Hand-over after the visit to the toy brand.

They sell action toys under their own name and have them built by a contract maker. For next season they need a **remote control toy robot**: a humanoid in red armour that walks, slides, talks, plays music and lights up. Their present range only stands still, and shops ask for something that moves. Volume is 100,000 a year. It sells in the middle of the price range, so cost counts on every piece, but the robot must survive a child.

What they want:

- **Size:** at most 360 mm high, and 280 mm wide with the arms down. Robot and remote together at most 800 g.
- **Movement:** on smooth indoor floors it slides both ways at 0.2 m/s or more, turns on the spot, and walks with legs and arms swinging. It stays upright on a 10° slope.
- **Play:** head, arms and elbows are posed by hand and stay put. An arm that is forced round must not break.
- **Lights:** the visor and an emblem at the waist.
- **Power:** 3.7 V rechargeable supply in the robot, charged from a 5 V USB-C lead that comes in the box. At least 15 minutes of steady driving per charge.
- **Remote:** infrared, two AAA cells, works from 5 m.
- **Safety:** a 90 N pull on a fist or the head (EN 71-1), 20 N upward on a toe, and twists against the end stops of 0.45 N m at the neck and 1 N m at hip and elbow. Battery compartments open only with a tool, and what is undone stays with its cover.
- **Looks:** no fixings visible from the front.
- **Assembly:** by hand at ordinary benches, since the contract maker may change.

They have no view on how it works inside.

**Design reasoning**

**What the floor and the child ask**

At the mass limit, a 10° slope asks 0.8 × 9.81 × sin 10° = 1.4 N. Rolling drag of a tenth of the weight adds 0.8 N, so the drive must push with 2.2 N. The child's loads are much larger: 90 N on a fist, 20 N under a toe, 1 N m at a hip. They size the structure, and the driving sizes only the motors and gears.

**Rolling feet instead of balancing legs**

A true biped lifts a foot. With the feet 87 mm apart, holding 0.8 kg over one of them asks 0.8 × 9.81 × 0.0435 = 0.34 N m at an ankle, at several powered joints, plus balance control. One motor in the pelvis could swing the legs, but sliding and turning would still need two more.

I put one motor in each foot and leave the legs passive. Both motors together slide the robot, opposite senses turn it, and pulses in turn make it walk: one foot rolls ahead while the other stands. The stride is ±12° about a hip 152 mm high.

**Keeping the soles flat**

If the foot were fixed to the leg, 12° would lift one end of the 62.5 mm wheelbase by 13 mm. So the foot turns on a 3 mm steel pin plumb under the hip, 35 mm above the floor. An acetal link, 18 mm behind hip and ankle, makes a parallelogram and keeps soles and body level.

Play in these pivots would let the body flop. An extension spring pulls with about 13 N, 12 mm ahead of the ankle. Its 0.16 N m keeps the pivots bearing on one side.

A 20 N push on the toe, 48 mm ahead of the ankle, adds 0.96 N m. The link then carries 1.12 / 0.018 = 62 N, or 7 MPa over the 9 mm² beside its eye. The hollow 7.6 mm post on the ABS hip plate sees about 16 MPa in bending.

**Fifty to one inside a foot**

The motor is a size 130: 1 mN m at 10,000 rpm. On 24 mm wheels, 0.25 m/s is 200 rpm, hence 50:1. The gear case has room for 30-tooth wheels of module 0.5, but for only 24 teeth round the low axle. With pinions of 8, 10 and 10 teeth, three stages would then give 3.75 × 3 × 2.4 = 27:1, nearly twice the speed with about half the force. Four stages (8:28, 10:30, 10:26, 12:22) give 50:1.

At 60% efficiency the axle gets 30 mN m, so each foot pushes with 0.03 / 0.012 = 2.5 N, and both with 5 N. Acetal gears run on nylon ones, and the three between motor and axle turn on 1.5 mm steel pins. At these speeds plain bearings suffice.

The axle is cold-headed from 3 mm wire, which gives its collar and steps without turning. The tyres are TPE, stretched over a bead on PP rims so that side loads don't walk them off.

**One leg forward, one back, arms against them**

Each leg is screwed to an acetal stub in a hip plate, and a 5 mm steel shaft lines up both stubs. A rocker with a ball at each end sits in forks on the stubs, so one leg goes back as the other comes forward. Bevel gears would do the same with more toothed pieces. Through the rocker the ankle springs oppose each other and centre the stride.

A lug in a slot of the hip plate ends the stride. A twist of 1 N m at 7 mm radius is 143 N on 10 mm², or 14 MPa.

A crossed link joins each stub to a shoulder crank and swings the arm against its leg by about 15°.

**Arms that click, elbows and neck that rub**

A fixed shoulder stop would meet the child's full leverage. Instead, a 48-tooth nylon wheel on the crank clicks under an acetal leaf in the armour. It holds about 130 mN m, where an arm held out asks about 30, and a forced arm clicks on all round.

The fist hangs 46 mm outside the root of the crank's 9 mm square. A 90 N pull straight down gives 4.1 N m there, over 123 mm³: 34 MPa, about half the yield of acetal. A pull straight outward, 118 mm below the shoulder, would give 10.6 N m and 86 MPa, past the yield, so the crank needs a thicker or steel-cored square. Rubber rings give the friction in elbows and neck.

**Half shells, screwed from behind**

At 100,000 a year the plastics are injection moulded. Head, torso and arms split into front and back, legs and feet into inner and outer. The screws that close them enter from the back or from between the legs. Their walls are 1.8 mm, with 1.2° of draft outside and 0.6° on most ribs and bosses. Outer shells are ABS, and visor and gem are blue polycarbonate.

Snap fits would save time, but they would have to resist the 90 N pulls. I accept 61 tapping screws in two sizes. Pins, motors, rings and connectors are bought. The ankle spring is coiled from wire, and the three boards are FR4.

**Current, switch and leads**

The robot draws 1.4 A at rated load and 3.7 A at most, with both motors stalled and the speaker playing. The 500 mAh pack is rated 5 A, and its plug has doubled 2 A contacts. The small power switch is rated for only 0.3 A, so it works two MOSFETs that cut everything.

Full drive force on the robot's own 520 g would be about 1 g of acceleration, while the robot rears at an estimated 0.16 to 0.17 g. The controller therefore ramps starts and stops over 0.6 s, about 0.04 g.

Each motor lead enters the torso 10.3 mm above the hip axis, where the stride moves it by only 2 mm. It has slack at hip and ankle.

**Closing it up, and opening it again**

Feet, legs and arms are closed as units. The back shell lies in a nest and takes the main board, legs, rocker, arms and arm links in turn. Pelvis and chest close it, and the helmet closes round the neck. Beyond screwdrivers this needs soldering, cement, small presses and heat-staking of two nuts.

The pack lies behind a door in the back and charges in place. Both battery doors have a captive M2.5 screw.

**Check against the brief**

- Height: met, 319 mm of 360. Width: met, about 251 mm of 280 with straight arms.
- Mass: estimated at 620 g with the remote; to be weighed.
- Speed: met, 0.25 m/s at the motor's rated speed, against 0.2. Turning and walking: to be tested.
- Slope: at rest with the arms down, met by calculation, about 17° backward on the heel skids and 17° forward on the toe skids, from an estimated mass centre 145 mm high and 25 mm ahead of the axles. With both arms held out ahead, the forward figure falls to about 12°. With both turned out straight behind, two arms of 68 g, centred 44 mm from the shoulders, bring the mass centre to 11 mm ahead of the axles and 156 mm up. Skids that end with the heel would then let the robot fall at about 7°, so they reach 8 mm further. They now end 35 mm behind the mass centre: atan(35 / 155) = 12.7°, less the 1.7° of tilt before they touch, leaves 11°. With all its weight on the heels, the robot loads each ankle with 2.55 N × 54 mm = 0.14 N m, which the spring's 0.16 N m still outweighs. The margin in that pose is thin; to be tested. Starts and stops at 0.04 g act like 2.4° more slope: under 9° remains there and under 10° with both arms ahead, so that is missed. Ramps of about 2 s or a lower mass centre must mend it.
- Driving time: met by calculation, 0.5 / 1.4 h = 21 minutes, against 15.
- Posing and forced arms: to be tested.
- Speech, music and both lights: speaker and lamps provided; the voice chip isn't drawn and must still go on the main board.
- Remote: two AAA cells, met; 5 m range, to be tested.
- Pulls, toe push and twists: toe push and hip twist hold in the sections above, at 16 MPa or less against about 40 for ABS; the outward pull on a fist is missed. The head's pull, the neck and elbow stops and drops aren't shown: their sections are to be worked out, and the whole load paths are to be tested.
- Battery doors, USB-C socket and bench assembly: met. The lead for the box isn't drawn.
- Hidden fixings: met. An arm raised past level turns the wells of its screws to the front, where the heads would show. The shield covers one of the seven; in each of the other six a cemented ABS plug, 7 mm long, hides the head. That costs 12 more pieces, and the wells still show as blind holes.
- Cost: not costed.

Weak spots: there are no encoders, so moves are timed and the robot may drift off a straight line. Walking relies on the standing foot not rolling back; this stays open, since a motor that is off coasts, and the controller must brake it. The power key is the only stop besides the remote. Nothing is sealed, so it is a toy for dry rooms.

design.py (build123d, millimetres) builds the pieces and their assembly, and ends with product, the parts list, where each made piece names the folder of its shop programs. Part 1 of 4:

FILE: design.py
"""Remote-controlled walking toy robot with its infrared remote.

Moulded shells are drawn as they lie in the mould: X across, Y up, Z out of the parting plane.
A corner of a faceted block is (across, up, height over the parting); a row of a smooth body is (up, from, to, height, fullness).
"""
import math
from bisect import bisect
from functools import cache
from itertools import accumulate, combinations

from build123d import *


# Moulding
WALL, THIN_WALL, RIB = 1.8, 1.3, 1.3
DRAFT, CORE_DRAFT = 1.2, 0.6
RELIEF, LOW_RELIEF, GROOVE, POCKET, GROOVE_WIDTH, BLEND = 0.9, 0.6, 0.45, 0.75, 0.7, 1
PAST, ABOVE = 0.3, 60  # how far a hollow reaches under the parting, and a cutter over it
PLAY = 0.25
PEG, PEG_PLAY, PEG_LENGTH = 2.4, 0.06, 4  # pegs are cemented in their holes
PIVOT_PLAY = 0.2  # on the diameter of a moulded pivot
BIG, SMALL = (2.6, 8, 4.9), (2.2, 6.5, 4.2)  # tapping screws: thread, length, head
SPIGOT, SEAT = 0.8, 2.4  # a boss enters its well so far; the screw head bears so far from the well's end
LONG_WELL, PILOT_DEPTH = 5, 9  # in deep shells the wells reach over the parting; a pilot hole is cored so many diameters deep
WELL_PLUG = (1.9, 8.9)  # over the screw's seat: from just above its head to just under the shallowest well's mouth

SHOULDER_Z, ARM_AHEAD, SWING = 244, 90, 16
ELBOW_X, ELBOW_Z, ELBOW_TILT, ELBOW_RANGE = 86, 205, 20, 80
LEFT_BEND, RIGHT_BEND = 5, 42
NECK_RANGE = 30
LEG_X, HIP_Y, HIP_Z, STRIDE = 43.5, -10, 152, 12
KNEE_Y, KNEE_Z = -5, 105.5  # the knee discs are moulded on: thigh and shin are one
ANKLE_Y, ANKLE_Z = HIP_Y, 35  # plumb under the hip, so that both soles stay on the floor through the stride
LINK_OFFSET, HIP_CRANK, SHOULDER_CRANK = 18, 14.5, 12
ROCKER_ARM, ROCKER_Z, ROCKER_BALL, ROCKER_PIN, ROCKER_SLEEVE, ROCKER_THICK = 14.5, 166.5, 6, 5.6, 5.5, 3.5
ROCKER_LIFT, ROCKER_RIB, FORK_THICK, FORK_TOP = 4.4, 1.5, 3.8, 2.2  # the rocker comes in so much higher, and drops into the forks

# Helmet
HELMET_FOOT, HELMET_TOP = 271.2, 319.2
SKULL = [(269, -17.5, 17.5, 17, 2.3), (278, -21.2, 21.2, 20.3, 2.3), (290, -22.7, 22.7, 22, 2.3), (299, -22.7, 22.7, 22, 2.2)]
BROW = [(297, -20.5, 20.5, 26.5, 2.1), (303, -20.5, 20.5, 26.5, 2.1)]
BROW_TOP = 320.5
BROW_EDGE = [(21.5, 301, 5), (21.5, 301.5, 14), (14, 305.3, 30), (19.5, 308, 8), (10, 316.8, 30), (10, 317, 8)]
CROWN = [(12, 322), (11.5, 314), (14, 310), (17, 311), (21, 309), (22, 312), (16, 322)]
CREST, CROWN_HOLE = [(5, 305.6), (6, 316)], 4
VISOR_PILLAR, BROW_SEAM = [(15.8, 289.4), (18.3, 289.4), (19, 299.6), (17.1, 300.2)], [(19.6, 299.9), (21.4, 298.9)]
JAW = [(5, 289.8, 26), (12.6, 289.8, 23.8), (18.2, 289.8, 19), (20.3, 289.8, 9), (4, 275.8, 25), (12.4, 277.5, 23), (17.6, 278, 18.8), (19.3, 277, 9)]
NOSE = [(2.5, 292, 27.6), (4, 292, 25), (3.8, 276.3, 27.2), (5, 276, 25), (3, 286, 28.2)]
NOSTRILS = [(4.5, 286.5, 26.8), (6.8, 283.5, 26.3), (6.3, 278.5, 25.8), (4.5, 277, 26.3)]
CHEEK, CHEEK_SLOTS = [(12.9, 289.2), (17.9, 289.2), (17.3, 278.6), (12.7, 278.2)], [279.6 + 1.6 * k for k in range(6)]
CHIN = [(7, 274.4, 22.6), (16.5, 275, 16), (19.2, 275, 6), (7, 272.6, 23.6), (17, 273.2, 16.6), (6.5, 271.6, 22), (16, 271.8, 15), (18.5, 271.8, 6)]
VISOR_WINDOW = [(0, 303.8), (9, 303), (16.7, 300.8), (15.4, 290.2), (4.3, 290.2), (4.3, 292.3), (0, 292.3)]
VISOR_EDGE, VISOR_FOOT, VISOR_PEGS = [(8, 309), (20, 300.5), (20, 288)], 10, [(-6, 306.3), (6, 306.3)]
VISOR_STAY, VISOR_STAY_GAP = (14.7, 18.1, 291, 296), 0.1  # an angle rib behind each edge of the visor: from, to, bottom, top
EAR_Z, EAR = 293.5, [(19, 8.7), (24.5, 8.7), (26.7, 6), (27.2, 0)]  # along the axis, radius
HELMET_SCREWS = [(-13, 284), (13, 284), (0, 312)]
NECK_POST = [(266, 7), (273.4, 7), (273.6, 9.5), (275.2, 9.5), (275.4, 7), (277.5, 7), (278.5, 6), (280.1, 6), (280.2, 5.2), (282.6, 5.2), (282.7, 6), (284.5, 6), (286, 4.8), (292.1, 4.8), (292.4, 2.55)]
NECK_BORE = [(264, 5.2), (276, 5.2), (278, 3.7), (281.6, 3.7), (281.8, 2.3), (289.95, 2.3), (289.95, 3), (291.05, 3), (291.05, 2.55), (294, 2.55)]
NECK_RING_Z, NECK_RING_BORE, NECK_LUG, NECK_LUG_AT = 281.4, 13.7, 3, 9.5
HEAD_LAMP_Z = 290  # its milky dome stands in the middle of the visor's window

# Torso
TRUNK = [(31, 270.4, 0), (53, 266.6, 0), (55, 263, 0), (55, 215, 0), (41, 190, 0), (34, 176, 0), (30, 268, 7), (53, 265, 9), (54, 258, 12), (48, 248, 22), (14, 236, 36), (37, 217, 29), (16, 197, 35.5), (14, 176, 33), (39, 190, 11), (33, 198, 22.5)]
RIDGE = [(14, 240.5, 40), (15.7, 233, 41.7), (48.5, 250.3, 23.2), (28, 253, 21.5), (10, 249.3, 29), (17, 226, 38.5), (35, 228, 29)]
PECS = [(18.6, 231, 41.3), (34.7, 230.6, 37.5), (39, 216.8, 31.5), (18, 205, 40), (16.2, 197, 36.8), (39, 238, 22)]
FLANK = [(48.5, 249.5, 22.5), (43, 218, 28.5), (51.4, 194, 7), (51.4, 193.5, 0), (56.7, 204, 0), (56.7, 223, 0), (53.5, 240, 0), (53, 221, 16), (36, 222, 20), (38, 245, 22), (45.5, 199.5, 6)]
VENT_BLOCK = [(44.5, 266.3, 15.5), (30.5, 268, 14.5), (45.2, 250, 22.8), (26.5, 250, 22.8), (49, 267.6, 0), (30, 271, 0)]
NECK_BASE = [(20, 270.9, 0), (18, 270.6, 14), (7, 270.4, 21), (7.5, 266.5, 23.5), (5, 257, 27.5), (19, 262, 15), (18, 254, 14)]
SHOULDER_RING, RING_FACE = 17, 57.6
PELVIS = [(31, 186, 0), (31, 143, 0), (30.8, 144, 20), (27, 153, 27), (27, 179, 23.2), (30.7, 179, 17), (12, 180, 32), (12, 150, 31.5), (24, 140, 20), (24, 139, 0)]
BELT = [(40.5, 188, 0), (40.5, 174, 0), (40.2, 184.9, 14), (40, 174, 18), (27, 181.8, 28), (26, 174, 27.6), (14, 180.2, 35.2), (14, 174, 34.5)]
CROTCH = [(20, 149, 30.3), (20, 179, 30.3), (19.6, 131.5, 21.5), (21, 131, 0), (23.5, 141, 0), (12, 149, 33), (12, 179, 33)]
WAIST_Z, WAIST_SLOPE = 188.5, 0.22  # the seam between chest and pelvis falls toward the front
BACK_DEPTH = 0.8  # the back repeats the front's blocks, flatter
PACK_FACE = 34
BACKPACK = [(17, 265, PACK_FACE), (28.5, 250, PACK_FACE), (28.5, 204, PACK_FACE), (24, 194, PACK_FACE), (16, 187, PACK_FACE), (33, 252, 18), (32, 200, 16), (29, 195, 16), (19, 268, 21)]
BACK_BELT = [(40.4, 187.5, 0), (40.4, 174, 0), (38, 186.5, 19), (38, 174, 19), (26, 186.5, 24), (26, 174, 24)]
BACK_FLANK = [(56.4, 222.5, 0), (56.4, 204.3, 0), (55.5, 222, 29), (55.5, 206, 28), (51, 194.3, 0), (50, 196, 16), (44, 246, 30), (24, 246, 31.5), (24, 200, 31.5), (43, 201, 30), (52, 240, 26)]
BACK_YOKE = [(31, 270.2, 0), (52.5, 266.3, 0), (53.5, 236, 0), (29, 269.7, 21), (51.5, 266, 18), (52.8, 258, 21), (49, 250, 27), (24, 259, 29.5), (24, 238, 29.5), (49, 238, 27)]
CHEST_SCREWS, PELVIS_SCREWS = [(-44, 258), (44, 258), (-40, 208), (40, 208)], [(-31.5, 181), (31.5, 181), (0, 138)]
RIB_PLATES = [[(19, 204), (30.5, 208.5), (33, 213.5), (41, 216), (42.5, 206), (35.3, 197.7), (31, 203), (19, 198.5)]]
CHEST_LINES = [[(0, 188.2), (15.6, 188.2), (37, 194)], [(16.2, 196), (16.2, 190.5)], [(47.3, 263), (49, 257)]]
CHEST_RIVETS, RIDGE_SLATS = [(12.5, 191.3), (39.6, 198.4)], [234.6, 236.6, 238.6]
FLANK_SCOOP, RING_SEAM = [(42.5, 228.5), (47, 234), (50, 228.5), (44.5, 222.5)], 56.3
NECK_LIP, VENT_FRAME = [(16.5, 268.2), (12.5, 267.8), (6.6, 264.6)], 1.3
EYE_Z, EYE, PINHOLE_X = 194.3, 5, -13.6
BELT_WING = [(26, 175), (17, 166), (12, 166), (12, 175)]
BELT_PANEL = [(20, 177.5), (24, 176), (35.5, 178.5), (36.3, 181.5), (21, 179.2)]
HIP_PANEL = [(21.5, 168), (25.5, 172), (29, 172), (27, 153), (21.5, 148)]
PELVIS_RIVET, PELVIS_LINES = (23.8, 155), [[(17.5, 165), (17.5, 149.5)], [(14.2, 160), (14.2, 149.5)], [(7, 145), (7, 132.5)]]
CROTCH_SLOT, CHEVRONS = [(12, 148), (17, 148), (16.5, 139.5), (12, 139.5)], [135, 138, 141]
CROTCH_RIB = [(14.9, 164.5), (16.8, 164.5), (16.8, 150), (14.9, 150)]

# Trims
COLLAR = [[(23.5, 272.6, 0), (29.5, 272.2, 0), (24.5, 272.6, 9), (28.5, 272, 9), (21.3, 271.2, 0), (21.5, 270.8, 10), (19.6, 261.5, 19.6), (26, 258, 21.5), (18.6, 259.5, 15), (28, 255, 18)],
          [(20.6, 261.3, 19.3), (26.3, 257.6, 21), (27.6, 254.7, 20), (11.6, 250.8, 31.6), (8.2, 253, 30.2), (11.7, 248, 31.4), (7.8, 248.8, 30.5), (6.8, 253.5, 27.8), (19, 260.5, 17.5)]]
COLLAR_PEGS = [(23.7, 260.5), (12.5, 252.6)]
VENT = [(29.3, 253.9), (42.5, 253), (41, 263.1), (32.4, 264.7)]
VENT_SLATS, VENT_PEGS = [256.5, 259.5, 262], [(33.3, 255), (38, 260.7)]
CHEST_PLATE = [(9, 228.3, 43.6), (8.5, 213.4, 41.7), (18, 207.6, 42.6), (34.2, 218, 36.2), (31, 228.7, 41.8), (19.4, 229, 44), (19.6, 223.5, 47.4), (9.3, 226.8, 45.1), (18, 208.4, 43.4)]
PLATE_PEGS = [(14, 218), (26, 222)]
KEY, KEY_FACE, KEY_FLANGE, KEY_Z = [(6.2, 231.5), (4.6, 213.3)], 45, 36, 222.5
KEY_LATCH, KEY_TRAVEL, SWITCH_HEIGHT = 1.5, 2.5, 13.5  # the 8 x 8 switch latches at 1.5 of its stroke
BEZEL = [(12.5, 183.6, 36), (18.6, 173.7, 33.5), (7, 145.8, 35.5), (10.8, 182.6, 39), (15.8, 174.3, 39), (5.6, 149, 40.5), (12, 172, 41), (4.5, 152, 41.5)]
BEZEL_NOTCH, BEZEL_PEGS = [(7.2, 185), (5.2, 176)], [(-11, 177.3), (11, 177.3), (0, 149.7)]
GEM, GEM_FACE, GEM_PITCH, GEM_LAMP_Z = [(0, 169.8), (8.4, 173.5), (11.9, 169.4), (4.1, 153.5), (0, 153.5)], 38.4, 2.6, 165
GEM_EDGE, GEM_FOOT = [(8.6, 174), (12.8, 169.6), (4.8, 152.6)], 33.05

# Inside the torso
CRANK_RIB_X, CRANK_HUB, CRANK_JOURNAL, CRANK_LEVER_X, LEVER = 27.4, 15, 12, 13.5, 3
ARM_LINK_X, LINK_THICK, LINK_PIN, LINK_PIN_END = 16.8, 2.5, 3.6, 21.1
STUB_X, STUB, STUB_SQUARE, STUB_END, CROSS_SHAFT = 12.7, 10, 7, 38.5, (5, 55)
HIP_PLATE_X, HIP_WALL_X, THIGH_X = 26.6, 28.6, 32
HIP_WINDOW = (-17, 13, 145.3, 165.5)  # front, back, bottom, top
WIRE_NOTCH, PLUG_SLOT, WIRE_RISE = 3.6, 6, 10.3  # the motor's plug passes the leg's slot, and its lead is laid in the hip plate's notch
SPEAKER, SPEAKER_THICK, SPEAKER_Z = 27, 4, 248.5
BAY, BAY_Z, BAY_DEPTH, PACK, PAD = (43, 35), 214.5, 7.3, (33, 30, 6), (25, 20, 2)  # a 603033 cell
FENCE_Z, FENCE_HEIGHT = 207.8, 4  # keeps the pack off its socket
DOOR, DOOR_SCREW_Z, DOOR_TAB = 1.5, 192.5, 10
DOOR_THREAD, DOOR_PITCH, DOOR_SCREW, DOOR_NECK = 2.5, 0.45, (8, 5), (4.8, 1.8)  # captive screw: length and head; length and diameter of its neck
NUT_FLATS, NUT_THICK, NUT_DEPTH = 5, 2, 3.5  # ISO 4032 M2.5; the undone thread has room between nut and door
NUT_LIP, NUT_LIP_BORE = 0.8, 3.8  # heat-staked over the nut
BOARD = 1.6
MAIN_BOARD = [(-30, 18), (37.5, 18), (37.5, 1), (30, 1), (30, -8), (23, -18), (-23, -18), (-30, -8)]
MAIN_Z, MAIN_Y, MAIN_HOLES = 213, 21.5, [(-26, 14), (26, 14), (-26, -5), (26, -5)]
SWITCH_BOARD, SWITCH_Z, SWITCH_Y, SWITCH_HOLES = (34, 42), 209, 24, [(-12, 0), (12, 0)]
PACK_SOCKET, MOTOR_SOCKET, SPEAKER_SOCKET, HEAD_SOCKET, GEM_SOCKET, SWITCH_SOCKET = (-17.2, 1.5), (24, 5), (8, 14), (-8, 14), (12, -14), (0, -14)  # on the main board
PACK_POLES = 5  # two contacts each for plus and minus, one for the thermistor
USB_AT, USB_SHELL, USB_MOUTH, USB_TONGUE, USB_HEIGHT = (33.5, 9.5), (8.94, 3.26), (8.34, 2.56, 6.2), (6.69, 0.7), 10  # upright USB Type-C receptacle
CHARGE_LAMP_AT, CHARGE_PINHOLE = (33.5, 3), 2
USB_PINS = [*((x, y) for x in (-1, 1) for y in (-2 * x, 0, 2 * x)), (0, 4.1), (0, -4.1)]  # ground, VBUS and CC in each row, and the shell's legs
SOCKET_PITCH, SOCKET_HEIGHT, PLUG_TOP, LEAD_HOLE, WIRE = 2, 6, 8, 0.75, 1  # JST PH
SWITCH, SWITCH_PINS, SWITCH_LEAD_Y = 8, [(x, y) for y in (2.7, -2.7) for x in (-2.5, 0, 2.5)], -6
LAMP_PITCH, RECEIVER_RISE, RECEIVER_REACH, GEM_LAMP_FOOT = 2.54, 6.9, 5.6, 28.5

# Shoulder armour and upper arm
ARMOUR = [[(58.3, 233, 13), (58.3, 258, 12), (62.3, 273.8, 7), (65.5, 274.2, 7), (74.5, 268, 12), (60.3, 232.5, 16), (61, 259, 15), (64.3, 272.2, 11), (69.5, 226.7, 16.3), (80, 250, 17.8), (70, 245, 17.8), (80, 228, 16.5)],
          [(69, 267, 12.5), (75, 268.8, 13), (80.5, 268.8, 14.4), (86, 267.3, 15.4), (91, 264.7, 15.8), (95.5, 260.7, 16), (99.7, 254.8, 16.2), (98.5, 252.6, 16.4), (86, 243, 18), (69, 243, 17.4), (80, 257, 17.6)],
          [(66, 229.5, 16), (70, 226.5, 16.6), (87, 227, 16.5), (95, 234, 16.3), (96.5, 242, 16.3), (85, 249, 17.4), (68, 249, 17.4)]]
ARMOUR_MOUTH, MOUTH = [(90.5, 280), (90.5, 258), (72, 240), (61.2, 231), (61.2, 220), (110, 220), (110, 280)], 13.7
ARMOUR_DISC, DISC, DISC_FACE, DISC_BUTTON = (77, 245.8), 17, 20.2, 3.6
ARMOUR_RIVETS = [(89.9, 236.5), (82.2, 231.5), (72.5, 231), (64.3, 235.5)]
ARMOUR_LINES = [[(96.8, 256.5), (87.5, 249)], [(60, 244), (67, 244.3)], [(60, 247), (67, 247.3)], [(75.6, 255.8), (70.5, 263.5), (68, 264.5), (65.5, 263), (65.2, 260.5), (69.6, 252.8)], [(73, 255.5), (68.3, 261.8)]]
ARMOUR_SCREWS = [(67, 264.8), (78.5, 245.8), (89, 236.5)]
BALL, BALL_DEPTH, BALL_BAND = 23, 13.5, 5
BALL_EDGE = [(71.5, 221, 20), (71.5, 254, 20), (90, 262.4, 20), (106, 262, 20), (106, 221, 20)]
BICEPS = [(196, 72, 99, 12, 2.6), (210, 67.6, 100.3, 13, 2.6), (222, 63.4, 99.8, 13.3, 2.6), (233, 62, 98.5, 13.3, 2.6)]
BICEPS_TOP, BICEPS_SCREW = 231.5, (82, 220)
ARM_BAND = [[(66, 226.6, 14.5), (70, 223.8, 15.2), (88, 224.3, 15.2), (88, 228, 15.6), (70, 228, 15.6)], [(86, 224.3, 15), (96.5, 231, 14.6), (107.8, 233.9, 9), (107.8, 236.5, 9), (106, 239, 9), (96, 240, 14.6), (90, 236, 15.4)]]
DETENT, DETENT_TEETH, DETENT_DEPTH, DETENT_X, DETENT_WIDTH, DETENT_HUB = 19.6, 48, 0.52, 60.4, 6, 15
CRANK_SQUARE, SQUARE_LENGTH, HUB_END, LEAF_PRELOAD = 9, 10, 73.5, 0.22
LEAF, LEAF_SPAN, LEAF_THICK, LEAF_Z = 23, 20.4, 1.3, 254.8

# Elbow, forearm, shield and fist, measured from the elbow
KNUCKLE, KNUCKLE_WIDTH, ELBOW_GAP, ELBOW_EAR, ELBOW_DISC, ELBOW_WIDTH = 5.2, 18, 5.8, 4.3, 7, 38.6
ELBOW_PIN, ELBOW_RING, UPPER_STOP = (3, 32), 1.6, 50
FOREARM = [(-3, -14.5, 14.8, 12.5, 3), (-14, -15.5, 15.5, 14.8, 3), (-30, -15.5, 14.4, 17, 3), (-45, -14.5, 11.3, 17, 3), (-61, -12, 7.8, 15.3, 3)]
WRIST = -59
HAND = [(7.4, -54, 9), (-8, -54, 9), (5, -74.5, 14.6), (-7.5, -74.5, 14.6), (6.4, -61, 15), (-8.5, -61, 14.5), (3, -64, 17.6), (-4, -64, 17.6), (3, -73.5, 17)]
THUMB = [(3, -60.5, 17.8), (-8.5, -60.5, 18), (-13.6, -66, 19), (-13.3, -70.5, 18.5), (-8.8, -71.5, 18.6), (-8, -64.5, 21), (-11.5, -69, 20.6), (2, -64, 19)]
FOREARM_SLOT = [(-3, -43.4), (7.5, -42.4), (7.5, -44.8), (-3, -45.8)]
FOREARM_SCREWS, CUFF_PEG = [(0, -14), (-2, -51)], (-2, -27)
CUFF = [(13.5, -8.7, 16), (14, -39, 19.4), (-14.5, -38.5, 15.5), (-13, -15.5, 14.8), (-17.7, -19, 7.5), (-17.7, -38, 8), (10.7, -34.3, 20.8), (-10.5, -33.7, 20), (11, -10.5, 17.9), (-9.5, -18, 18.2), (21, -8.5, 8), (21, -38.5, 8)]
BLADE = [[(24, 6.3, 2.5), (20.6, 4.5, 6), (20.4, -5, 13.5), (20.4, -16, 12), (29.8, -5.5, 5.5), (29, -16, 5.5)],
         [(15, -8.8, 16.3), (22, -6.4, 12), (30, -7, 6), (29.2, -26.6, 7), (13.6, -35, 21.2), (25.5, -43, 7), (20, -36, 17.4), (14, -43, 15), (22, -20, 15), (10, -14, 14.5), (10, -36, 16)],
         [(13.8, -37, 20.3), (26.3, -38, 6.5), (22.4, -54, 7.5), (17.3, -66, 7.5), (12, -76.7, 7), (5.5, -76.5, 15.5), (5.5, -79.5, 9), (13.5, -58, 16), (20, -40, 16.6)]]
CUFF_PADS = [[(-17, -25, 7), (-20.4, -27.5, 5), (-20.4, -38, 5), (-16.5, -39, 7)], [(-16.2, -37, 6), (-19.6, -38, 4.5), (-19.2, -47, 4), (-15.6, -47.5, 5)]]
CUFF_PANEL = [(11, -11), (-8.5, -22.5), (-9, -29.5), (10.3, -28.3), (10.3, -27), (-6.3, -27), (-6.3, -23.2), (11, -12.6)]
CUFF_HEAD, BLADE_HEAD = (-2.2, -23.8), (17.3, -41.5)
BLADE_VENT, BLADE_SLATS = [(16, -10), (20.5, -11), (20.3, -27), (15.3, -32)], [-14, -18, -22, -26]
BLADE_LINES = [[(24.5, 0), (26, -9), (25, -19)], [(17, -9.5), (21.6, -9.8), (21.4, -27.5), (16, -33.2)]]
BLADE_PANEL, BLADE_PAD = [(12.5, -55), (21, -47), (22.4, -49), (21, -54), (15.8, -66), (13.4, -70.5), (9.2, -70.5)], [(7.6, -72), (12.6, -72.4), (11, -75.8), (7, -75.8)]
SHIELD_SCREW = (22, -24)
FINGERS = [(3, -74.7), (2.3, -82.5), (-2.5, -87.8), (-17, -87), (-17.6, -77), (-16.2, -75.3), (-13.2, -75.5), (-12, -80.5), (-9.5, -80), (-8, -74.7)]
FINGER_CORES = [[(1.6, -76.1), (1, -81.9), (-3, -86.2), (-7.3, -86), (-7.3, -77.5)], [(-8.6, -85.9), (-15.6, -85.6), (-16.2, -77.3), (-14.4, -77), (-13.1, -82.1), (-8.6, -81.4)]]
FINGER_JOINT = (-3.4, -80.6)
FINGER, FINGER_STEP, FIST_ROOT_X, FIST_NECK, FIST_HEAD = 6.3, 0.3, -1.3, 3, 6

# Leg, from the side: y, z and the height over its middle plane
THIGH = [(108, -27.5, 16, 19.3, 2.8), (122, -28.7, 17.5, 21.2, 2.8), (137, -29.3, 19.5, 22.9, 2.7), (149, -28.5, 19, 21.6, 2.5)]
THIGH_TOP, THIGH_EDGE = 172.8, [(-32, 122, 0), (-32, 122, 9), (20, 116, 0), (-20, 113, 27), (20, 110, 27), (-32, 180, 27), (22, 180, 27)]
THIGH_FLAT, THIGH_SCOOP, SCOOP_AT = 28, 39, (-4.5, 159)  # radii and centre of the inner face that passes the pelvis
CALF = [(18, -23, 21, 24, 3), (40, -23, 20, 21.5, 3), (55, -22.5, 19, 19.5, 2.8), (72, -23.5, 23, 20.8, 2.6), (90, -24, 20, 19.8, 2.6), (106, -25.3, 13.8, 17.3, 2.8), (117, -26.6, 14.5, 18.5, 2.8), (128, -26.6, 15, 19, 2.8)]
SHIN = [[(-31, 109, 3), (-32.3, 88.3, 3), (-24, 107.4, 16.2), (-26.5, 87.3, 13.5), (-15, 106, 18), (-15, 90, 19)],
        [(-23.5, 104, 15.5), (-25.8, 88, 14), (-15, 73.7, 20.8), (-11, 76, 22), (-9, 97, 20.5), (-14, 103, 18.6)],
        [(-26, 92, 8), (-24.6, 52, 10.4), (-15, 92, 11), (-15, 52, 13.5)],
        [(-14.5, 73.3, 18.5), (-11.5, 73.5, 23.5), (-14, 53.7, 18.3), (-11, 53, 23.5), (-2, 56, 24.2), (7, 68, 27), (7, 80, 26.8), (16, 61, 22.5), (18, 71, 24), (17, 83, 22.8), (4, 90, 25), (3, 98.5, 21), (-5, 96, 20.8), (11, 94, 21)],
        [(-25.3, 55.7, 13.7), (-30.3, 41, 15.4), (-30.3, 28, 14), (-17, 58, 18), (-20.5, 19, 24.3), (-10, 19, 24), (-10, 55, 19)],
        [(-3, 56, 23), (-8.5, 24.5, 32), (-19, 20, 23.2), (4, 20, 27.8), (2, 55, 19), (-8, 54, 19)],
        [(6, 58, 21.5), (9, 24, 28.6), (0, 21, 24.2), (20, 27, 19.3), (14, 55, 16)]]
KNEE = [(14, 8.5), (20.5, 8.5), (23.8, 5.8)]  # along the axis, radius
KNEE_DIMPLE = 6.5
SKIRT = [(-40, 30.8), (-29, 30.8), (-24.5, 29.3), (-20.3, 23.6), (-8, 24.4), (3, 25.5), (12, 30), (19, 33.5), (30, 33.5), (30, 10), (-40, 10)]
THIGH_RIVETS, THIGH_LINES = [(-19, 129), (-12, 134.5), (-3, 138)], [[(-22, 120.5), (-10, 127.5), (4, 132)], [(-15, 119), (-5, 124), (6, 126.5)]]
INNER_RIVET, INNER_LINE = (-20, 125.5), [(-23, 119.5), (-13, 121.5)]
THIGH_PLATE = [(x, y, h) for x in (-33, -15) for y, h in ((116, 10.5), (153, 10.5), (159, 8.5), (162.5, 4.5), (163.5, 0))]
CALF_POCKET, CALF_LINE = [(-3, 61), (9, 66), (-3, 73)], [(3, 95), (-2.5, 88), (-6.5, 78), (-7.5, 68)]
LEG_SCREWS = [(-19, 140), (-18.5, 111), (KNEE_Y, KNEE_Z), (-11.5, 83.5), (-0.6, 67)]
LINK_GUIDES, LEG_LINK, LEG_LINK_PIN, LINK_POST, ANKLE_PIN, TOWER = [48, 93, 138], (7, 3), 5, 7.6, (3, 40), 11
SPRING_WIRE, SPRING_OUTER, SPRING_COILS, SPRING_FREE = 0.9, 7, 8.5, 21.4
SPRING_FOOT, SPRING_SHIN, SPRING_POST, SPRING_PIN, SPRING_GAP = (-23.3, 29.3), (-19.5, 50), 3.4, (3, 30), 2.7
HIP_TRIM = [[(-20, 162.5), (-15, 167), (5, 167.5), (8, 163), (-3, 162.6), (-14, 159.3)], [(-19, 153), (-14, 157.2), (-3, 159.8), (9, 159), (10, 154.5), (-3, 154.5), (-14.5, 148.3)], [(3, 158), (3, 164), (7, 164), (8, 158)]]
HIP_TRIM_HEIGHT, HIP_TRIM_PEGS = 2, [(-10, 154.4), (3, 156.9)]

# Foot
FOOT = [[(-57.5, 3.6, 17.6), (-8, 3.6, 32), (8, 3.6, 28.3), (26, 3.6, 26.8), (36, 3.6, 20), (-53.5, 24, 18.8), (-6, 20.3, 30), (8, 20.3, 27.6), (26, 20.3, 25.8), (35.5, 20, 19.3)],
        [(-62, 3.8, 10.6), (-58.3, 3.8, 16.8), (-52, 35.7, 13.7), (-54, 33.8, 13.2), (-26, 38.3, 17), (-14, 19, 26.5), (-51, 22, 17.3), (-14, 8, 26)],
        [(6, 18, 26.6), (26, 18, 25.3), (35, 18, 18.6), (34.6, 31.5, 15), (8, 31.5, 22.3), (8, 10, 25), (34, 10, 17)],
        [(6, 22, 29.3), (5.5, 18.5, 31), (19, 10, 29.8), (22, 14, 27.8), (20, 26, 24), (8, 24, 25)]]
INSTEP_TAB = [(-33, 39.2, 9.5), (-43, 38.2, 4.5), (-43, 35, 4.5), (-33, 35, 9.5)]
SKID = [(-60, 4.5, 9), (-59.5, 1.6, 6), (-58.5, 0.8, 3), (-56.5, 0.8, 3), (-56, 4.5, 9)]
HEEL_SKID = [(32.2, 4.5, 9), (33.8, 0.7, 7), (43.9, 0.7, 7), (44, 3, 8), (35.5, 5.5, 9)]  # catches a backward tilt of 1.7 degrees; so long for both arms turned out behind
FOOT_MOUTH = [(-34, 45), (-31.6, 36), (-30.6, 29), (-25, 22.5), (-19, 21.3), (3, 22), (13, 24.6), (21.3, 26.6), (22, 45)]
FOOT_SCREWS = [(-49.5, 16.5), (29.3, 25.5)]

# Foot drive
MODULE, STAGES, SHIFT, BACKLASH = 0.5, [(8, 28), (10, 30), (10, 26), (12, 22)], 0.3, 0.08
WHEEL, WHEEL_RIM, TYRE_BORE, WHEEL_WIDTH, WHEEL_X, TREAD_RIBS = 24, 19, 18.5, 6, 14.8, 24
RIM_WIDTH, TYRE_WIDTH, TYRE_ROOM = 5, 4, 0.8  # the rim is narrower than the hub, since the heel tapers round the stretched tyre
BEAD_HEIGHT, BEAD_ROOT, BEAD_CREST = 0.8, 1.2, 0.8  # round the rim, in a groove of the tyre
AXLE_Y, TRAIN_Z, AXLE, AXLE_CHAMFER, GEAR_PIN = 20, 16, 2.5, 0.3, 1.5
GEAR_SEAT, AXLE_COLLAR, WHEEL_SEAT, WHEEL_GRIP, KNURL_GRIP = 3, (4.2, 0.8), 2.2, 4.6, 0.08  # the knurled wheel seats pass the gear's bore and the bearings
GEAR_FACES = [((12.9, 15.2), (8.4, 12.9)), ((9.4, 11.8), (4.8, 9.4)), ((6.6, 9), (0.9, 6.6))]  # wheel and pinion of each compound gear
OUTPUT_FACE, GEAR_PINS, GEAR_PLAY = (1.4, 6.1), [(6.6, 10), (0.6, 16), (-2.6, 16)], 0.15
MOTOR_CAPACITOR, MOTOR_CAPACITOR_Z = (4.4, 2.2), -16.5
MOTOR_FACE, MOTOR_TAG, CASE_RIM, CASE_WALL, CASE_PEG_X = 6.5, (3, 9, -21), 11, 1.2, 17.6
CASE = [(-27, 6.4), (12, 6.4), (16, 4.3), (24, 4.3), (28, 8), (28, 16), (18, 25.6), (-27, 25.6)]
CASE_SCREWS, CASE_PEGS = [(-30, 20), (-1.5, 28.5)], [(-31, 10.5), (3.5, TRAIN_Z)]
IDLER, IDLER_WIDTH, IDLER_Y, IDLER_PIN = 14, 8, -42.5, (2, 20)

# Remote
REMOTE_AT, REMOTE_TURN = (-169, -20, 0), -12
REMOTE_FACE, REMOTE_BACK = 9, 13
REMOTE_HEAD = [(6.5, 156, 5), (29.5, 143.5, 4), (38, 103.5, 4), (24, 68, 4), (6.5, 154, 9), (27.5, 141.5, 9), (35, 103.5, 9), (22, 70, 9)]
REMOTE_GRIP = [(24, 82, 4), (30, 44, 4), (20, 8.5, 4), (14, 7.5, 5), (21.5, 82, 9), (26.5, 44, 9), (17.5, 9.5, 9)]
REMOTE_TAIL = [(9.5, 0, 10), (14, 34, 10), (8, 1.5, 10.6), (13, 34, 10.6)]
REMOTE_RAILS = [[(6.7, 156, 9.5), (9.5, 160, 8.5), (29.8, 144, 6), (7.3, 147, 11), (26, 131.5, 11), (27, 141.5, 11), (10, 157.3, 11), (32, 131.5, 7)],
                [(26.2, 133, 10.9), (31.5, 133, 8), (29.6, 106.5, 10.9), (34.5, 104, 10.9), (37, 103.5, 6), (30, 131, 10.9)],
                [(29.5, 107.5, 10.8), (34.4, 104.5, 10.8), (36.6, 103.5, 6), (22.5, 81.5, 10.8), (26, 82, 10.8), (28, 80.5, 6)],
                [(22.6, 83, 10.7), (24.4, 83, 10.7), (21, 47, 10.7), (26.5, 44, 10.3), (29, 44, 6), (24.8, 72, 8)],
                [(21, 48, 10.6), (26.4, 44.5, 10.2), (28.7, 44, 6), (14.5, 8, 10.6), (16.5, 5.5, 9), (20.2, 8.3, 7), (17.5, 9, 10.6)]]
REMOTE_SHIELD = [(0, 36.5), (12.5, 42.5), (14.5, 40.5), (13.2, 30), (4.5, 22.5), (2, 1.5), (0, 1.5)]
REMOTE_SLIT = [(2.5, 24), (1.4, 12)]
REMOTE_LINES = [[(10.5, 154), (11, 148), (24.5, 137), (23.5, 143), (11.5, 153.3)], [(22, 85.5), (10.5, 85.5), (9, 83), (0, 83)], [(10.8, 85.6), (9.6, 86.8), (0, 86.8)],
                [(30.4, 131.5), (29, 129), (32.3, 104), (25, 84.5), (23.6, 85.5)], [(24.6, 62), (24.2, 46), (25.8, 42), (20.4, 19.5), (18.4, 17), (16.6, 9.5)]]
REMOTE_SLOT, REMOTE_SLOT_WIDTH = [(22.2, 39.5), (18.9, 23)], 1.6
INLAYS = [[(6.5, 80.5), (12.5, 72.5), (0, 60)], [(0, 54.5), (17, 65), (15, 50), (0, 42.5)]]
INLAY_PEGS = [[(-5, 75), (5, 75)], [(-10, 54), (10, 54)]]
KEYS_Z, CENTRE_KEY, KEY_TOP, KEY_CORNER = 114, 15, 11.8, 2
ARROW_KEY = [(0, 24), (-10.6, 14.6), (-7.8, 11.8), (0, 14), (7.8, 11.8), (10.6, 14.6)]  # from the middle key
SIDE_KEY = [(20.5, 0), (11.8, 10.8), (8.6, 8.2), (10.4, 0), (8.6, -8.2), (11.8, -10.8)]
UPPER_KEY = [(14.6, 24.5), (9.8, 18.5), (17, 12), (20.3, 3.5), (24.6, 4.8), (24.8, 15.8)]
LOWER_KEY = [(23.2, -1.6), (27.8, -4.6), (23.3, -20.8), (18.5, -23.2), (10.6, -17.6), (18, -10.5)]
KEY_STEMS = [(0, 0), (0, 18), (0, -18), (-14, 0), (14, 0), (-19.5, 15.5), (19.5, 15.5), (-20, -15), (20, -15)]
KEY_FEET, KEY_SWITCH, KEY_GAP = [(9, 22.5), (24.5, 1), (15, -23.4)], 1.55, 0.3
REMOTE_SCREWS = [(-16, 143), (16, 143), (-17, 78), (17, 78), (0, 8)]
REMOTE_BOARD, REMOTE_BOARD_Z, REMOTE_HOLES = [(11, 33), (12, 23), (25, 21), (28.5, -5), (27, -20), (21, -27)], 0.3, [(-10, -24), (10, -24), (-7, 28.5), (7, 28.5)]
CELL, CELL_BAY, CELL_BAY_Z = (10.3, 44.3), (22, 49), 46  # AAA (IEC R03)
CELL_X, CELL_AXIS, CONTACT, CONTACT_TAG, CONTACT_TAG_X, CELL_LEAD = 5.4, 7.5, 0.3, 2.6, 8.4, (2.2, -24.5)
NOSE_LAMP_Z = 149


# Bodies for moulded shells

def pair(points):
    """The points and their mirror images across the middle."""
    return [*points, *((-p[0], *p[1:]) for p in reversed(points) if p[0])]


def other(points):
    return [(-p[0], *p[1:]) for p in points]


def oblong(x0, x1, y0, y1):
    return [(x0, y0), (x1, y0), (x1, y1), (x0, y1)]


def centred(size):
    return oblong(-size[0] / 2, size[0] / 2, -size[1] / 2, size[1] / 2)


def one(shapes):
    """Several solids as one body."""
    first, *rest = [solid for shape in shapes for solid in shape.solids()]
    return Part((first.fuse(*rest) if rest else first).solids())


def dot(a, b):
    return a[0] * b[0] + a[1] * b[1] + a[2] * b[2]


@cache
def hull_planes(points):
    """Normal and distance of each facet round these corners; upright facets lean in by the draft."""
    corners, planes, lean = sorted({*points, *((x, y, 0) for x, y, _ in points)}), {}, math.radians(DRAFT)
    for a, b, c in combinations(corners, 3):
        u, v = [q - p for p, q in zip(a, b)], [q - p for p, q in zip(a, c)]
        n = (u[1] * v[2] - u[2] * v[1], u[2] * v[0] - u[0] * v[2], u[0] * v[1] - u[1] * v[0])
        size = math.hypot(*n)
        for normal in ([way * k / size for k in n] for way in (1, -1) if size > 1e-9):
            far = dot(normal, a)
            if normal[2] > -0.5 and all(dot(normal, p) < far + 1e-7 for p in corners):
                if normal[2] < math.sin(lean):
                    k = math.cos(lean) / math.hypot(*normal[:2])
                    normal, far = (normal[0] * k, normal[1] * k, math.sin(lean)), far * k
                planes[tuple(round(k, 5) for k in normal)] = (tuple(normal), far)
    return list(planes.values())


def facets(points, inset=0.0):
    """A faceted block that stands on the parting plane; with an inset, the hollow inside it."""
    planes = [(n, far - inset) for n, far in hull_planes(tuple(points))] + [((0, 0, -1), PAST * (inset > 0))]
    faces = []
    for normal, far in planes:
        sheet = Plane(Vector(normal) * far, z_dir=normal)
        rim = [tuple(sheet.from_local_coords((u * 900, v * 900))) for u, v in oblong(-1, 1, -1, 1)]
        for n, limit in (p for p in planes if p[0] != normal):
            kept = []
            for a, b in zip(rim, rim[1:] + rim[:1]):
                over_a, over_b = dot(n, a) - limit, dot(n, b) - limit
                kept += [a] * (over_a <= 0)
                if over_a * over_b < 0:
                    kept.append(tuple(p + (q - p) * over_a / (over_a - over_b) for p, q in zip(a, b)))
            rim = kept
        rim = [a for a, b in zip(rim, rim[1:] + rim[:1]) if math.dist(a, b) > 1e-6]
        if len(rim) > 2:
            faces.append(Face(Wire.make_polygon(rim)))
    return Solid(Shell(faces))


def blended(points, inset=0.0):
    """A faceted block whose outer edges are rounded off."""
    return facets(points, inset) if inset else facets(points, BLEND).offset_3d(None, BLEND, kind=Kind.ARC) & slab()


def grown(outline, by):
    """An outline moved outward, with mitred corners."""
    way = math.copysign(1, sum(a[0] * b[1] - a[1] * b[0] for a, b in zip(outline, outline[1:] + outline[:1])))
    out = []
    for a, b, c in zip(outline[-1:] + outline[:-1], outline, outline[1:] + outline[:1]):
        u, v = (Vector(b) - Vector(a)).normalized(), (Vector(c) - Vector(b)).normalized()
        k = way * by / (1 + u.dot(v))
        out.append((b[0] + k * (u.Y + v.Y), b[1] - k * (u.X + v.X)))
    return out


def prism(outline, z0=-1, z1=ABOVE, draft=0.0):
    """An outline at z0 carried to z1; a positive draft narrows it on the way."""
    near, far = [(*p, z0) for p in outline], [(*p, z1) for p in grown(outline, -abs(z1 - z0) * math.tan(math.radians(draft)))]
    sides = [[near[k - 1], near[k], far[k], far[k - 1]] for k in range(len(near))]
    return Solid(Shell([Face(Wire.make_polygon(rim)) for rim in (near, far, *sides)]))


def rod(at, d, z0=-1, z1=ABOVE, draft=0.0):
    """A round of diameter d at z0, carried to z1; a positive draft narrows it on the way."""
    base, long = Plane((*at, z0), x_dir=(1, 0, 0), z_dir=(0, 0, z1 - z0)), abs(z1 - z0)
    return Solid.make_cone(d / 2, d / 2 - long * math.tan(math.radians(draft)), long, base) if draft else Solid.make_cylinder(d / 2, long, base)


def hoop(at, d):
    return rod(at, d + GROOVE_WIDTH) - rod(at, d - GROOVE_WIDTH)


def line(path, width=GROOVE_WIDTH):
    """The cutter for a panel line."""
    ways = [(Vector(b) - Vector(a)).normalized() for a, b in zip(path, path[1:])]
    sides = [Vector(u.Y + v.Y, -u.X - v.X) * (width / 2 / (1 + u.dot(v))) for u, v in zip(ways[:1] + ways, ways + ways[-1:])]
    return prism([(p[0] + s.X, p[1] + s.Y) for p, s in zip(path, sides)] + [(p[0] - s.X, p[1] - s.Y) for p, s in zip(path, sides)][::-1])


def turned(profile, axis):
    """A round body about an axis, from its (along, radius) points."""
    side = Vector(0, 0, -1) if abs(axis.direction.Z) < 0.5 else Vector(1, 0, 0)
    rim = dict.fromkeys([(profile[0][0], 0), *profile, (profile[-1][0], 0)])
    return Solid.revolve(Face(Wire.make_polygon([axis.position + axis.direction * along + side * r for along, r in rim])), 360, axis)


def disc(profile, axis, inset=0.0):
    """A round cap; outside, all its edges but the one at its foot are rounded off."""
    body = turned(profile, axis)
    return body if inset else body.fillet(BLEND, body.edges().filter_by(GeomType.CIRCLE).sort_by_distance(axis.position)[1:])


def across(y, z=0):
    return Axis((0, y, z), (1, 0, 0))


def upright(x=0, z=0):
    return Axis((x, 0, z), (0, 1, 0))


def slab(inset=0.0):
    """All that lies over the parting plane."""
    return prism(oblong(-200, 200, -200, 400), -PAST * (inset > 0), 2 * ABOVE)


def drum(y, x0, x1, radius, inset=0.0):
    """Half a barrel that lies across the parting, with drafted ends."""
    ends = facets([(x, v, radius + 2) for x, v in oblong(x0, x1, y - radius - 2, y + radius + 2)], inset)
    return turned([(x0 - 1, radius - inset), (x1 + 1, radius - inset)], across(y)) & ends


def section(y, x0, x1, height, fullness):
    """Half a rounded outline, from a little under the parting; it leans in by the draft."""
    sunk, x, half = 0.8, (x0 + x1) / 2, (x1 - x0) / 2
    lean, turns = min(math.tan(math.radians(DRAFT)) * height, half / 2), [k * math.pi / 200 for k in range(201)]
    rise = [abs(math.sin(t)) ** (2 / fullness) if 0 < k < 200 else 0 for k, t in enumerate(turns)]
    fine = [Vector(x + (half - lean * r) * math.copysign(abs(math.cos(t)) ** (2 / fullness), math.cos(t)), y, (height + sunk) * r - sunk) for t, r in zip(turns, rise)]
    run = [0, *accumulate((b - a).length for a, b in zip(fine, fine[1:]))]
    spots = [(bisect(run, s := run[-1] * k / 12) - 1, s) for k in range(1, 12)]
    points = [fine[0], *(fine[i] + (fine[i + 1] - fine[i]) * ((s - run[i]) / (run[i + 1] - run[i])) for i, s in spots), fine[-1]]
    ways = [Vector(-lean, 0, way * height).normalized() * (run[-1] / 12) for way in (1, -1)]
    return Wire([Edge.make_spline(points, ways, parameters=list(range(13)), scale=False), Edge.make_line(fine[-1], fine[0])])


def even(rows, count):
    """Rows at even steps, on curves that pass through the given ones and never overshoot them."""
    steps = [math.hypot(b[0] - a[0], max(abs(v - u) for u, v in zip(a[1:4], b[1:4]))) for a, b in zip(rows, rows[1:])]
    rates = [[(v - u) / h for u, v in zip(a, b)] for a, b, h in zip(rows, rows[1:], steps)]
    slopes = [rates[0], *([2 * p * q / (p + q) if p * q > 0 else 0 for p, q in zip(a, b)] for a, b in zip(rates, rates[1:])), rates[-1]]
    out = []
    for i in range(count):
        s, k = i * sum(steps) / (count - 1), 0
        while k < len(steps) - 1 and s > steps[k]:
            s, k = s - steps[k], k + 1
        t, h = s / steps[k], steps[k]
        out.append([(1 + 2 * t) * (1 - t) ** 2 * a + t * (1 - t) ** 2 * h * p + t * t * (3 - 2 * t) * b + t * t * (t - 1) * h * q for a, b, p, q in zip(rows[k], rows[k + 1], slopes[k], slopes[k + 1])])
    return out


def smooth(rows, inset=0.0, top=None):
    """A lofted half body through its rows, closed by a dome that reaches up to top."""
    rows = [(y, x0 + inset, x1 - inset, height - inset, fullness) for y, x0, x1, height, fullness in rows]
    if top:
        y, x0, x1, height, fullness = rows[-1]
        x, half = (x0 + x1) / 2, (x1 - x0) / 2
        rows += [(y + (top - inset - y) * math.sqrt(1 - f * f), x - half * f, x + half * f, height * f, fullness) for f in (0.98, 0.93, 0.85, 0.75, 0.6, 0.45, 0.3, 0.12)]
    return Solid.make_loft([section(*row) for row in even(rows, 16 if top else 2 * len(rows))]) & slab(inset)


def raised(skin, *cutters, height=RELIEF):
    """Plates that follow the skin."""
    return one(cutters) & skin(-height)


def sunk(skin, *cutters, depth=GROOVE):
    """Grooves and pockets that follow the skin."""
    return one(cutters) - skin(depth)


def button(at, face):
    """The dome in the middle of a disc's dimple."""
    return rod(at, DISC_BUTTON, face - POCKET - 0.1, face, 25)


def within(skin, *features, wall=WALL):
    """Bosses and ribs, ended in the middle of the wall."""
    return one(features) - (slab() - skin(wall / 2))


def level(body, at):
    """How high a body stands at this place."""
    return max(point.Z for point, _ in body.find_intersection_points(Axis((*at, ABOVE), (0, 0, -1))))


def rib(outline, start=0.0):
    return prism(outline, start, ABOVE, -CORE_DRAFT)

def tube(at, outer, bore, start):
    """A cored post that hangs from the wall down to start, with a lead-in."""
    mouth = rod(at, bore + 0.6, start, start + 0.3, 45)
    return rod(at, outer, start, ABOVE, -CORE_DRAFT) - rod(at, bore, start, start + PILOT_DEPTH * bore, CORE_DRAFT) - mouth


def pilot(at, screw, mouth, way):
    """A blind hole that a screw cuts its thread in."""
    return rod(at, 0.8 * screw[0], mouth - way * 0.1, mouth + way * screw[1], CORE_DRAFT)


def boss(at, screw, start=-SPIGOT):
    return tube(at, 2 * screw[0] + 0.3, 0.8 * screw[0], start)


def well_wall(at, screw, reach):
    """The tube round a sunk screw, with the recess that pilots its boss."""
    return rod(at, screw[2] + 2.8, -reach, ABOVE, -CORE_DRAFT) - rod(at, 2 * screw[0] + 0.5, -reach, SPIGOT - reach)


def well(at, screw, reach=0):
    return rod(at, screw[2] + 0.5, SEAT - reach, ABOVE, -CORE_DRAFT) + rod(at, screw[0] + 0.3, -reach, SEAT + 1)


def screw_fittings(places, screw, wells, reach=0):
    return [well_wall(at, screw, reach) if wells else boss(at, screw, reach - SPIGOT) for at in places]


def socket(skin, at):
    """The collar behind a wall that lengthens a peg's hole."""
    return rod(at, 2 * PEG + 0.2, level(skin(0), at) - PEG_LENGTH - 0.5, ABOVE, -CORE_DRAFT)


def peg(skin, at):
    nose = level(skin(0), at) - PEG_LENGTH + 0.3
    return rod(at, PEG - PEG_PLAY, nose, ABOVE, -CORE_DRAFT) + rod(at, PEG - PEG_PLAY, nose, nose - 0.3, 45)


def peg_hole(skin, at):
    nose = level(skin(0), at) - PEG_LENGTH + 0.3
    return rod(at, PEG, nose, ABOVE, -CORE_DRAFT) + rod(at, PEG, nose, nose - 1.5)


def mirrored(part):
    with BuildPart() as image:
        add(part)
        mirror(about=Plane.YZ, mode=Mode.REPLACE)
    return image.part


# Helmet

@cache
def skull(inset):
    return smooth(SKULL, inset, HELMET_TOP)


@cache
def helmet_back_skin(inset):
    ear = [(x - inset * (k > 0), max(r - inset, 0)) for k, (x, r) in enumerate(EAR)]
    ears = [disc(profile, across(EAR_Z), inset) & slab(inset) for profile in (ear, other(ear))]
    return one([skull(inset) & facets([(x, y, 40) for x, y in oblong(-40, 40, HELMET_FOOT, 330)], inset), *ears])


@cache
def helmet_front_skin(inset):
    brow = smooth(BROW, inset, BROW_TOP) & facets(pair(BROW_EDGE), inset)
    return one([helmet_back_skin(inset), brow, blended(pair(JAW), inset)])


def helmet_ports():
    """The neck's bore, the blind hole in the crown and the dimples in the ears."""
    dimple = [(EAR[-1][0] - 1.1, 0), (EAR[-1][0] - 0.8, 2.6), (EAR[-1][0] + 1, 3.6)]
    crown = turned([(HELMET_TOP - POCKET, CROWN_HOLE / 2), (HELMET_TOP + 2, CROWN_HOLE / 2)], upright())
    return [crown, turned([(HELMET_FOOT - 1, NECK_POST[0][1] + PLAY), (HELMET_FOOT + 3, NECK_POST[0][1] + PLAY)], upright()), *(turned(p, across(EAR_Z)) for p in (dimple, other(dimple)))]


def neck_notch():
    half = NECK_LUG_AT * math.sin(math.radians(NECK_RANGE)) + NECK_LUG / 2
    return prism(oblong(-half - 0.3, half + 0.3, HELMET_FOOT - 1, HELMET_FOOT + 3), -1, NECK_LUG_AT + NECK_LUG / 2 + 0.5, CORE_DRAFT)


def neck_brake(reach):
    """The rib that squeezes the neck's rubber ring."""
    return rib(oblong(-reach, reach, NECK_RING_Z - 0.8, NECK_RING_Z + 0.8)) - turned([(NECK_RING_Z - 3, NECK_RING_BORE / 2), (NECK_RING_Z + 3, NECK_RING_BORE / 2)], upright())


def crown_rib(start):
    """Ties the top screw's boss to the crown."""
    return rib(oblong(-RIB / 2, RIB / 2, HELMET_SCREWS[-1][1] + 1.6, HELMET_TOP), start)


def visor_stays():
    """They reach into the front half and trap the visor, so that a finger can't push it off its pegs."""
    x0, x1, low, high = VISOR_STAY
    angle = [(x0, low), (x1, low), (x1, high), (x1 - RIB, high), (x1 - RIB, low + RIB), (x0, low + RIB)]
    return [rib(side(angle), VISOR_STAY_GAP - VISOR_FOOT) for side in (list, other)]


def crown_steps(skin):
    return sunk(skin, prism(CROWN), prism(other(CROWN)), depth=0.6)


def make_helmet_front():
    skin = helmet_front_skin
    with BuildPart() as helmet:
        add(skin(0))
        add([blended(pair(NOSE)), facets(pair(NOSTRILS)), facets(pair(CHIN))])
        add(raised(skull, prism(VISOR_PILLAR), prism(other(VISOR_PILLAR)), height=LOW_RELIEF))
        add(raised(lambda inset: facets(pair(JAW), inset), prism(CHEEK), prism(other(CHEEK)), height=LOW_RELIEF))
        add(raised(lambda inset: smooth(BROW, inset, BROW_TOP), prism(pair(CREST)), height=0.7))
        slots = [line([(side * 13.7, y), (side * 16.7, y)]) for y in CHEEK_SLOTS for side in (1, -1)]
        add(one(slots) - facets(pair(JAW), 0.1), mode=Mode.SUBTRACT)
        add([crown_steps(skin), sunk(skull, line(BROW_SEAM), line(other(BROW_SEAM)))], mode=Mode.SUBTRACT)
        add(skin(WALL), mode=Mode.SUBTRACT)
        pegs = [rod(at, PEG - 2 * PEG_PLAY, level(skull(WALL), at) - 3, ABOVE, -CORE_DRAFT) for at in VISOR_PEGS]
        add(within(skin, neck_brake(9), *pegs, *screw_fittings(HELMET_SCREWS, SMALL, False, LONG_WELL), crown_rib(LONG_WELL + 1)))
        add([prism(pair(VISOR_WINDOW)), *helmet_ports()], mode=Mode.SUBTRACT)
    return helmet.part


def make_helmet_back():
    skin = helmet_back_skin
    with BuildPart() as helmet:
        add(skin(0))
        add(crown_steps(skin), mode=Mode.SUBTRACT)
        add(skin(WALL), mode=Mode.SUBTRACT)
        add(within(skin, neck_brake(12), *screw_fittings(HELMET_SCREWS, SMALL, True, LONG_WELL), crown_rib(0), *visor_stays()))
        add([neck_notch(), *helmet_ports(), *(well(at, SMALL, LONG_WELL) for at in HELMET_SCREWS)], mode=Mode.SUBTRACT)
    return helmet.part


def make_visor():
    with BuildPart() as visor:
        add(prism(pair(VISOR_EDGE), VISOR_FOOT, 30, CORE_DRAFT) & skull(WALL + PLAY))
        add(skull(WALL + PLAY + THIN_WALL), mode=Mode.SUBTRACT)
        add([rod(at, PEG) for at in VISOR_PEGS], mode=Mode.SUBTRACT)
    return visor.part


# Torso

def torso_blocks(inset, depth):
    blocks = [pair(TRUNK), pair(RIDGE), pair(PECS), FLANK, other(FLANK), VENT_BLOCK, other(VENT_BLOCK), pair(NECK_BASE), pair(PELVIS), pair(BELT), pair(CROTCH)]
    ring = drum(SHOULDER_Z, 42, RING_FACE, SHOULDER_RING, inset)
    return [*(blended([(x, y, h * depth) for x, y, h in block], inset) for block in blocks), ring, ring.mirror(Plane.YZ)]


@cache
def front_skin(inset):
    return one(torso_blocks(inset, 1))


@cache
def back_skin(inset):
    return one([*torso_blocks(inset, BACK_DEPTH), *(blended(block, inset) for block in (pair(BACKPACK), pair(BACK_YOKE), pair(BACK_BELT), BACK_FLANK, other(BACK_FLANK)))])


def under_waist(gap=0.0):
    """All that lies under the seam between chest and pelvis."""
    side = [(WAIST_Z + gap + WAIST_SLOPE, -1), (WAIST_Z + gap - WAIST_SLOPE * 44, 44), (120, 44), (120, -1)]
    return Solid.extrude(Face(Wire.make_polygon([(-70, y, z) for y, z in side])), (140, 0, 0))


def neck_post():
    return turned(NECK_POST, upright()) & slab()


def neck_bore():
    return turned(NECK_BORE, upright())


def shoulder_bores():
    return [turned([(side * 50, CRANK_JOURNAL / 2 + 0.15), (side * 60, CRANK_JOURNAL / 2 + 0.15)], across(SHOULDER_Z)) for side in (1, -1)]


def ring_seams():
    """A groove round each shoulder ring."""
    band = lambda side, radius: turned([(side * (RING_SEAM + way * GROOVE_WIDTH / 2), radius) for way in (-1, 1)], across(SHOULDER_Z))
    return [band(side, SHOULDER_RING + 0.2) - band(side, SHOULDER_RING - GROOVE) for side in (1, -1)]


def crank_ribs():
    """The inner bearings of the shoulder cranks."""
    bore = turned([(-40, CRANK_HUB / 2 + 0.1), (40, CRANK_HUB / 2 + 0.1)], across(SHOULDER_Z))
    return [rib(oblong(x - WALL / 2, x + WALL / 2, SHOULDER_Z - 11.8, SHOULDER_Z + 11.8)) - bore for x in (CRANK_RIB_X, -CRANK_RIB_X)]


def rocker_ribs(axis_height, lift=0):
    """The bearings of the rocker, over and under its sleeve: channels, so that they don't buckle. The back shell's upper one leaves room to lift it."""
    bore = turned([(150, ROCKER_PIN / 2 + 0.1), (190, ROCKER_PIN / 2 + 0.1)], upright(0, axis_height))
    channel = pair([(6, 0), (6, ROCKER_RIB + 4), (6 - RIB, ROCKER_RIB + 4), (6 - RIB, ROCKER_RIB)])
    return [rib([(x, ROCKER_Z + way * (ROCKER_SLEEVE + 0.2 + lift * (way > 0) + y)) for x, y in channel], axis_height) - bore for way in (1, -1)]


def neck_ribs():
    """They carry a pull on the head into the chest's walls."""
    return [rib(side(oblong(NECK_BORE[0][1] + 0.6, NECK_BORE[0][1] + 0.6 + RIB, 263, 272))) for side in (list, other)]


def hip_windows(reach):
    return [prism(oblong(side * 27.5, side * 33, *HIP_WINDOW[2:]), 0, reach, CORE_DRAFT) for side in (1, -1)]


def hip_guides(start):
    """Ribs that keep the hip plates against the wall."""
    return [rib(side(oblong(HIP_PLATE_X - 0.2 - RIB, HIP_PLATE_X - 0.2, 147, 162)), start) for side in (list, other)]


def hip_braces():
    """Behind each link post the guide is a buttressed wall, which takes the post's tilt."""
    x, low, high = HIP_PLATE_X - 0.2, 146.5, 166
    wall, buttresses = oblong(x - ROCKER_RIB, x, low, high), [oblong(x - 6.5, x - 0.5, z, z + RIB) for z in (low + 0.2, high - 0.2 - RIB)]
    return [rib(side(outline), start) for outline, start in ((wall, 5), *((buttress, 8.7) for buttress in buttresses)) for side in (list, other)]


def link_guides(z0, z1, start):
    """Ribs of the front shells that keep the arm links on their pins."""
    x = ARM_LINK_X + LINK_THICK + 0.6
    return [rib(side(oblong(x, x + RIB, z0, z1)), start) for side in (list, other)]


def key_window():
    return prism(grown(pair(KEY), PLAY), KEY_FLANGE - 2, ABOVE, -CORE_DRAFT)


def chest_pegs():
    return pair(COLLAR_PEGS + VENT_PEGS + PLATE_PEGS)


def chest_holes():
    return [key_window(), rod((0, EYE_Z), EYE, 28), rod((PINHOLE_X, EYE_Z), 1.5, 28), *(peg_hole(front_skin, at) for at in chest_pegs())]


def make_chest_front():
    skin = front_skin
    with BuildPart() as chest:
        add([skin(0), neck_post()])
        add(raised(lambda inset: facets(pair(TRUNK), inset), *(prism(side(plate)) for plate in RIB_PLATES for side in (list, other))))
        frame = grown(VENT, VENT_FRAME / 2 + 0.15)
        add(raised(skin, line(pair(NECK_LIP), 1.8), *(line(side(frame[1:] + frame[:1]), VENT_FRAME) for side in (list, other)), height=LOW_RELIEF))
        lines = [line(side(path)) for path in CHEST_LINES for side in (list, other)]
        add(sunk(skin, *lines, *(hoop(at, 3) for at in pair(CHEST_RIVETS)), *(prism(grown(side(VENT), 0.15)) for side in (list, other))), mode=Mode.SUBTRACT)
        slats = [line([(-14, y), (14, y)], 1.1) for y in RIDGE_SLATS]
        add([sunk(skin, *slats, prism(FLANK_SCOOP), prism(other(FLANK_SCOOP)), depth=POCKET), *ring_seams()], mode=Mode.SUBTRACT)
        add([skin(WALL), under_waist()], mode=Mode.SUBTRACT)
        key_guide = rib(grown(pair(KEY), PLAY + RIB), KEY_FLANGE)
        board_posts = [boss((x, SWITCH_Z + y), SMALL, SWITCH_Y) for x, y in SWITCH_HOLES]
        add(within(skin, key_guide, *board_posts, *link_guides(SHOULDER_Z - 13, SHOULDER_Z - 7, 6), *crank_ribs(), *neck_ribs(), *(socket(skin, at) for at in chest_pegs()), *screw_fittings(CHEST_SCREWS, BIG, False, LONG_WELL)))
        add([neck_bore(), *shoulder_bores(), *chest_holes()], mode=Mode.SUBTRACT)
    return chest.part


def pelvis_holes():
    return [rod((0, GEM_LAMP_Z), 3.04, GEM_LAMP_FOOT, ABOVE, -CORE_DRAFT), *(peg_hole(front_skin, at) for at in BEZEL_PEGS)]
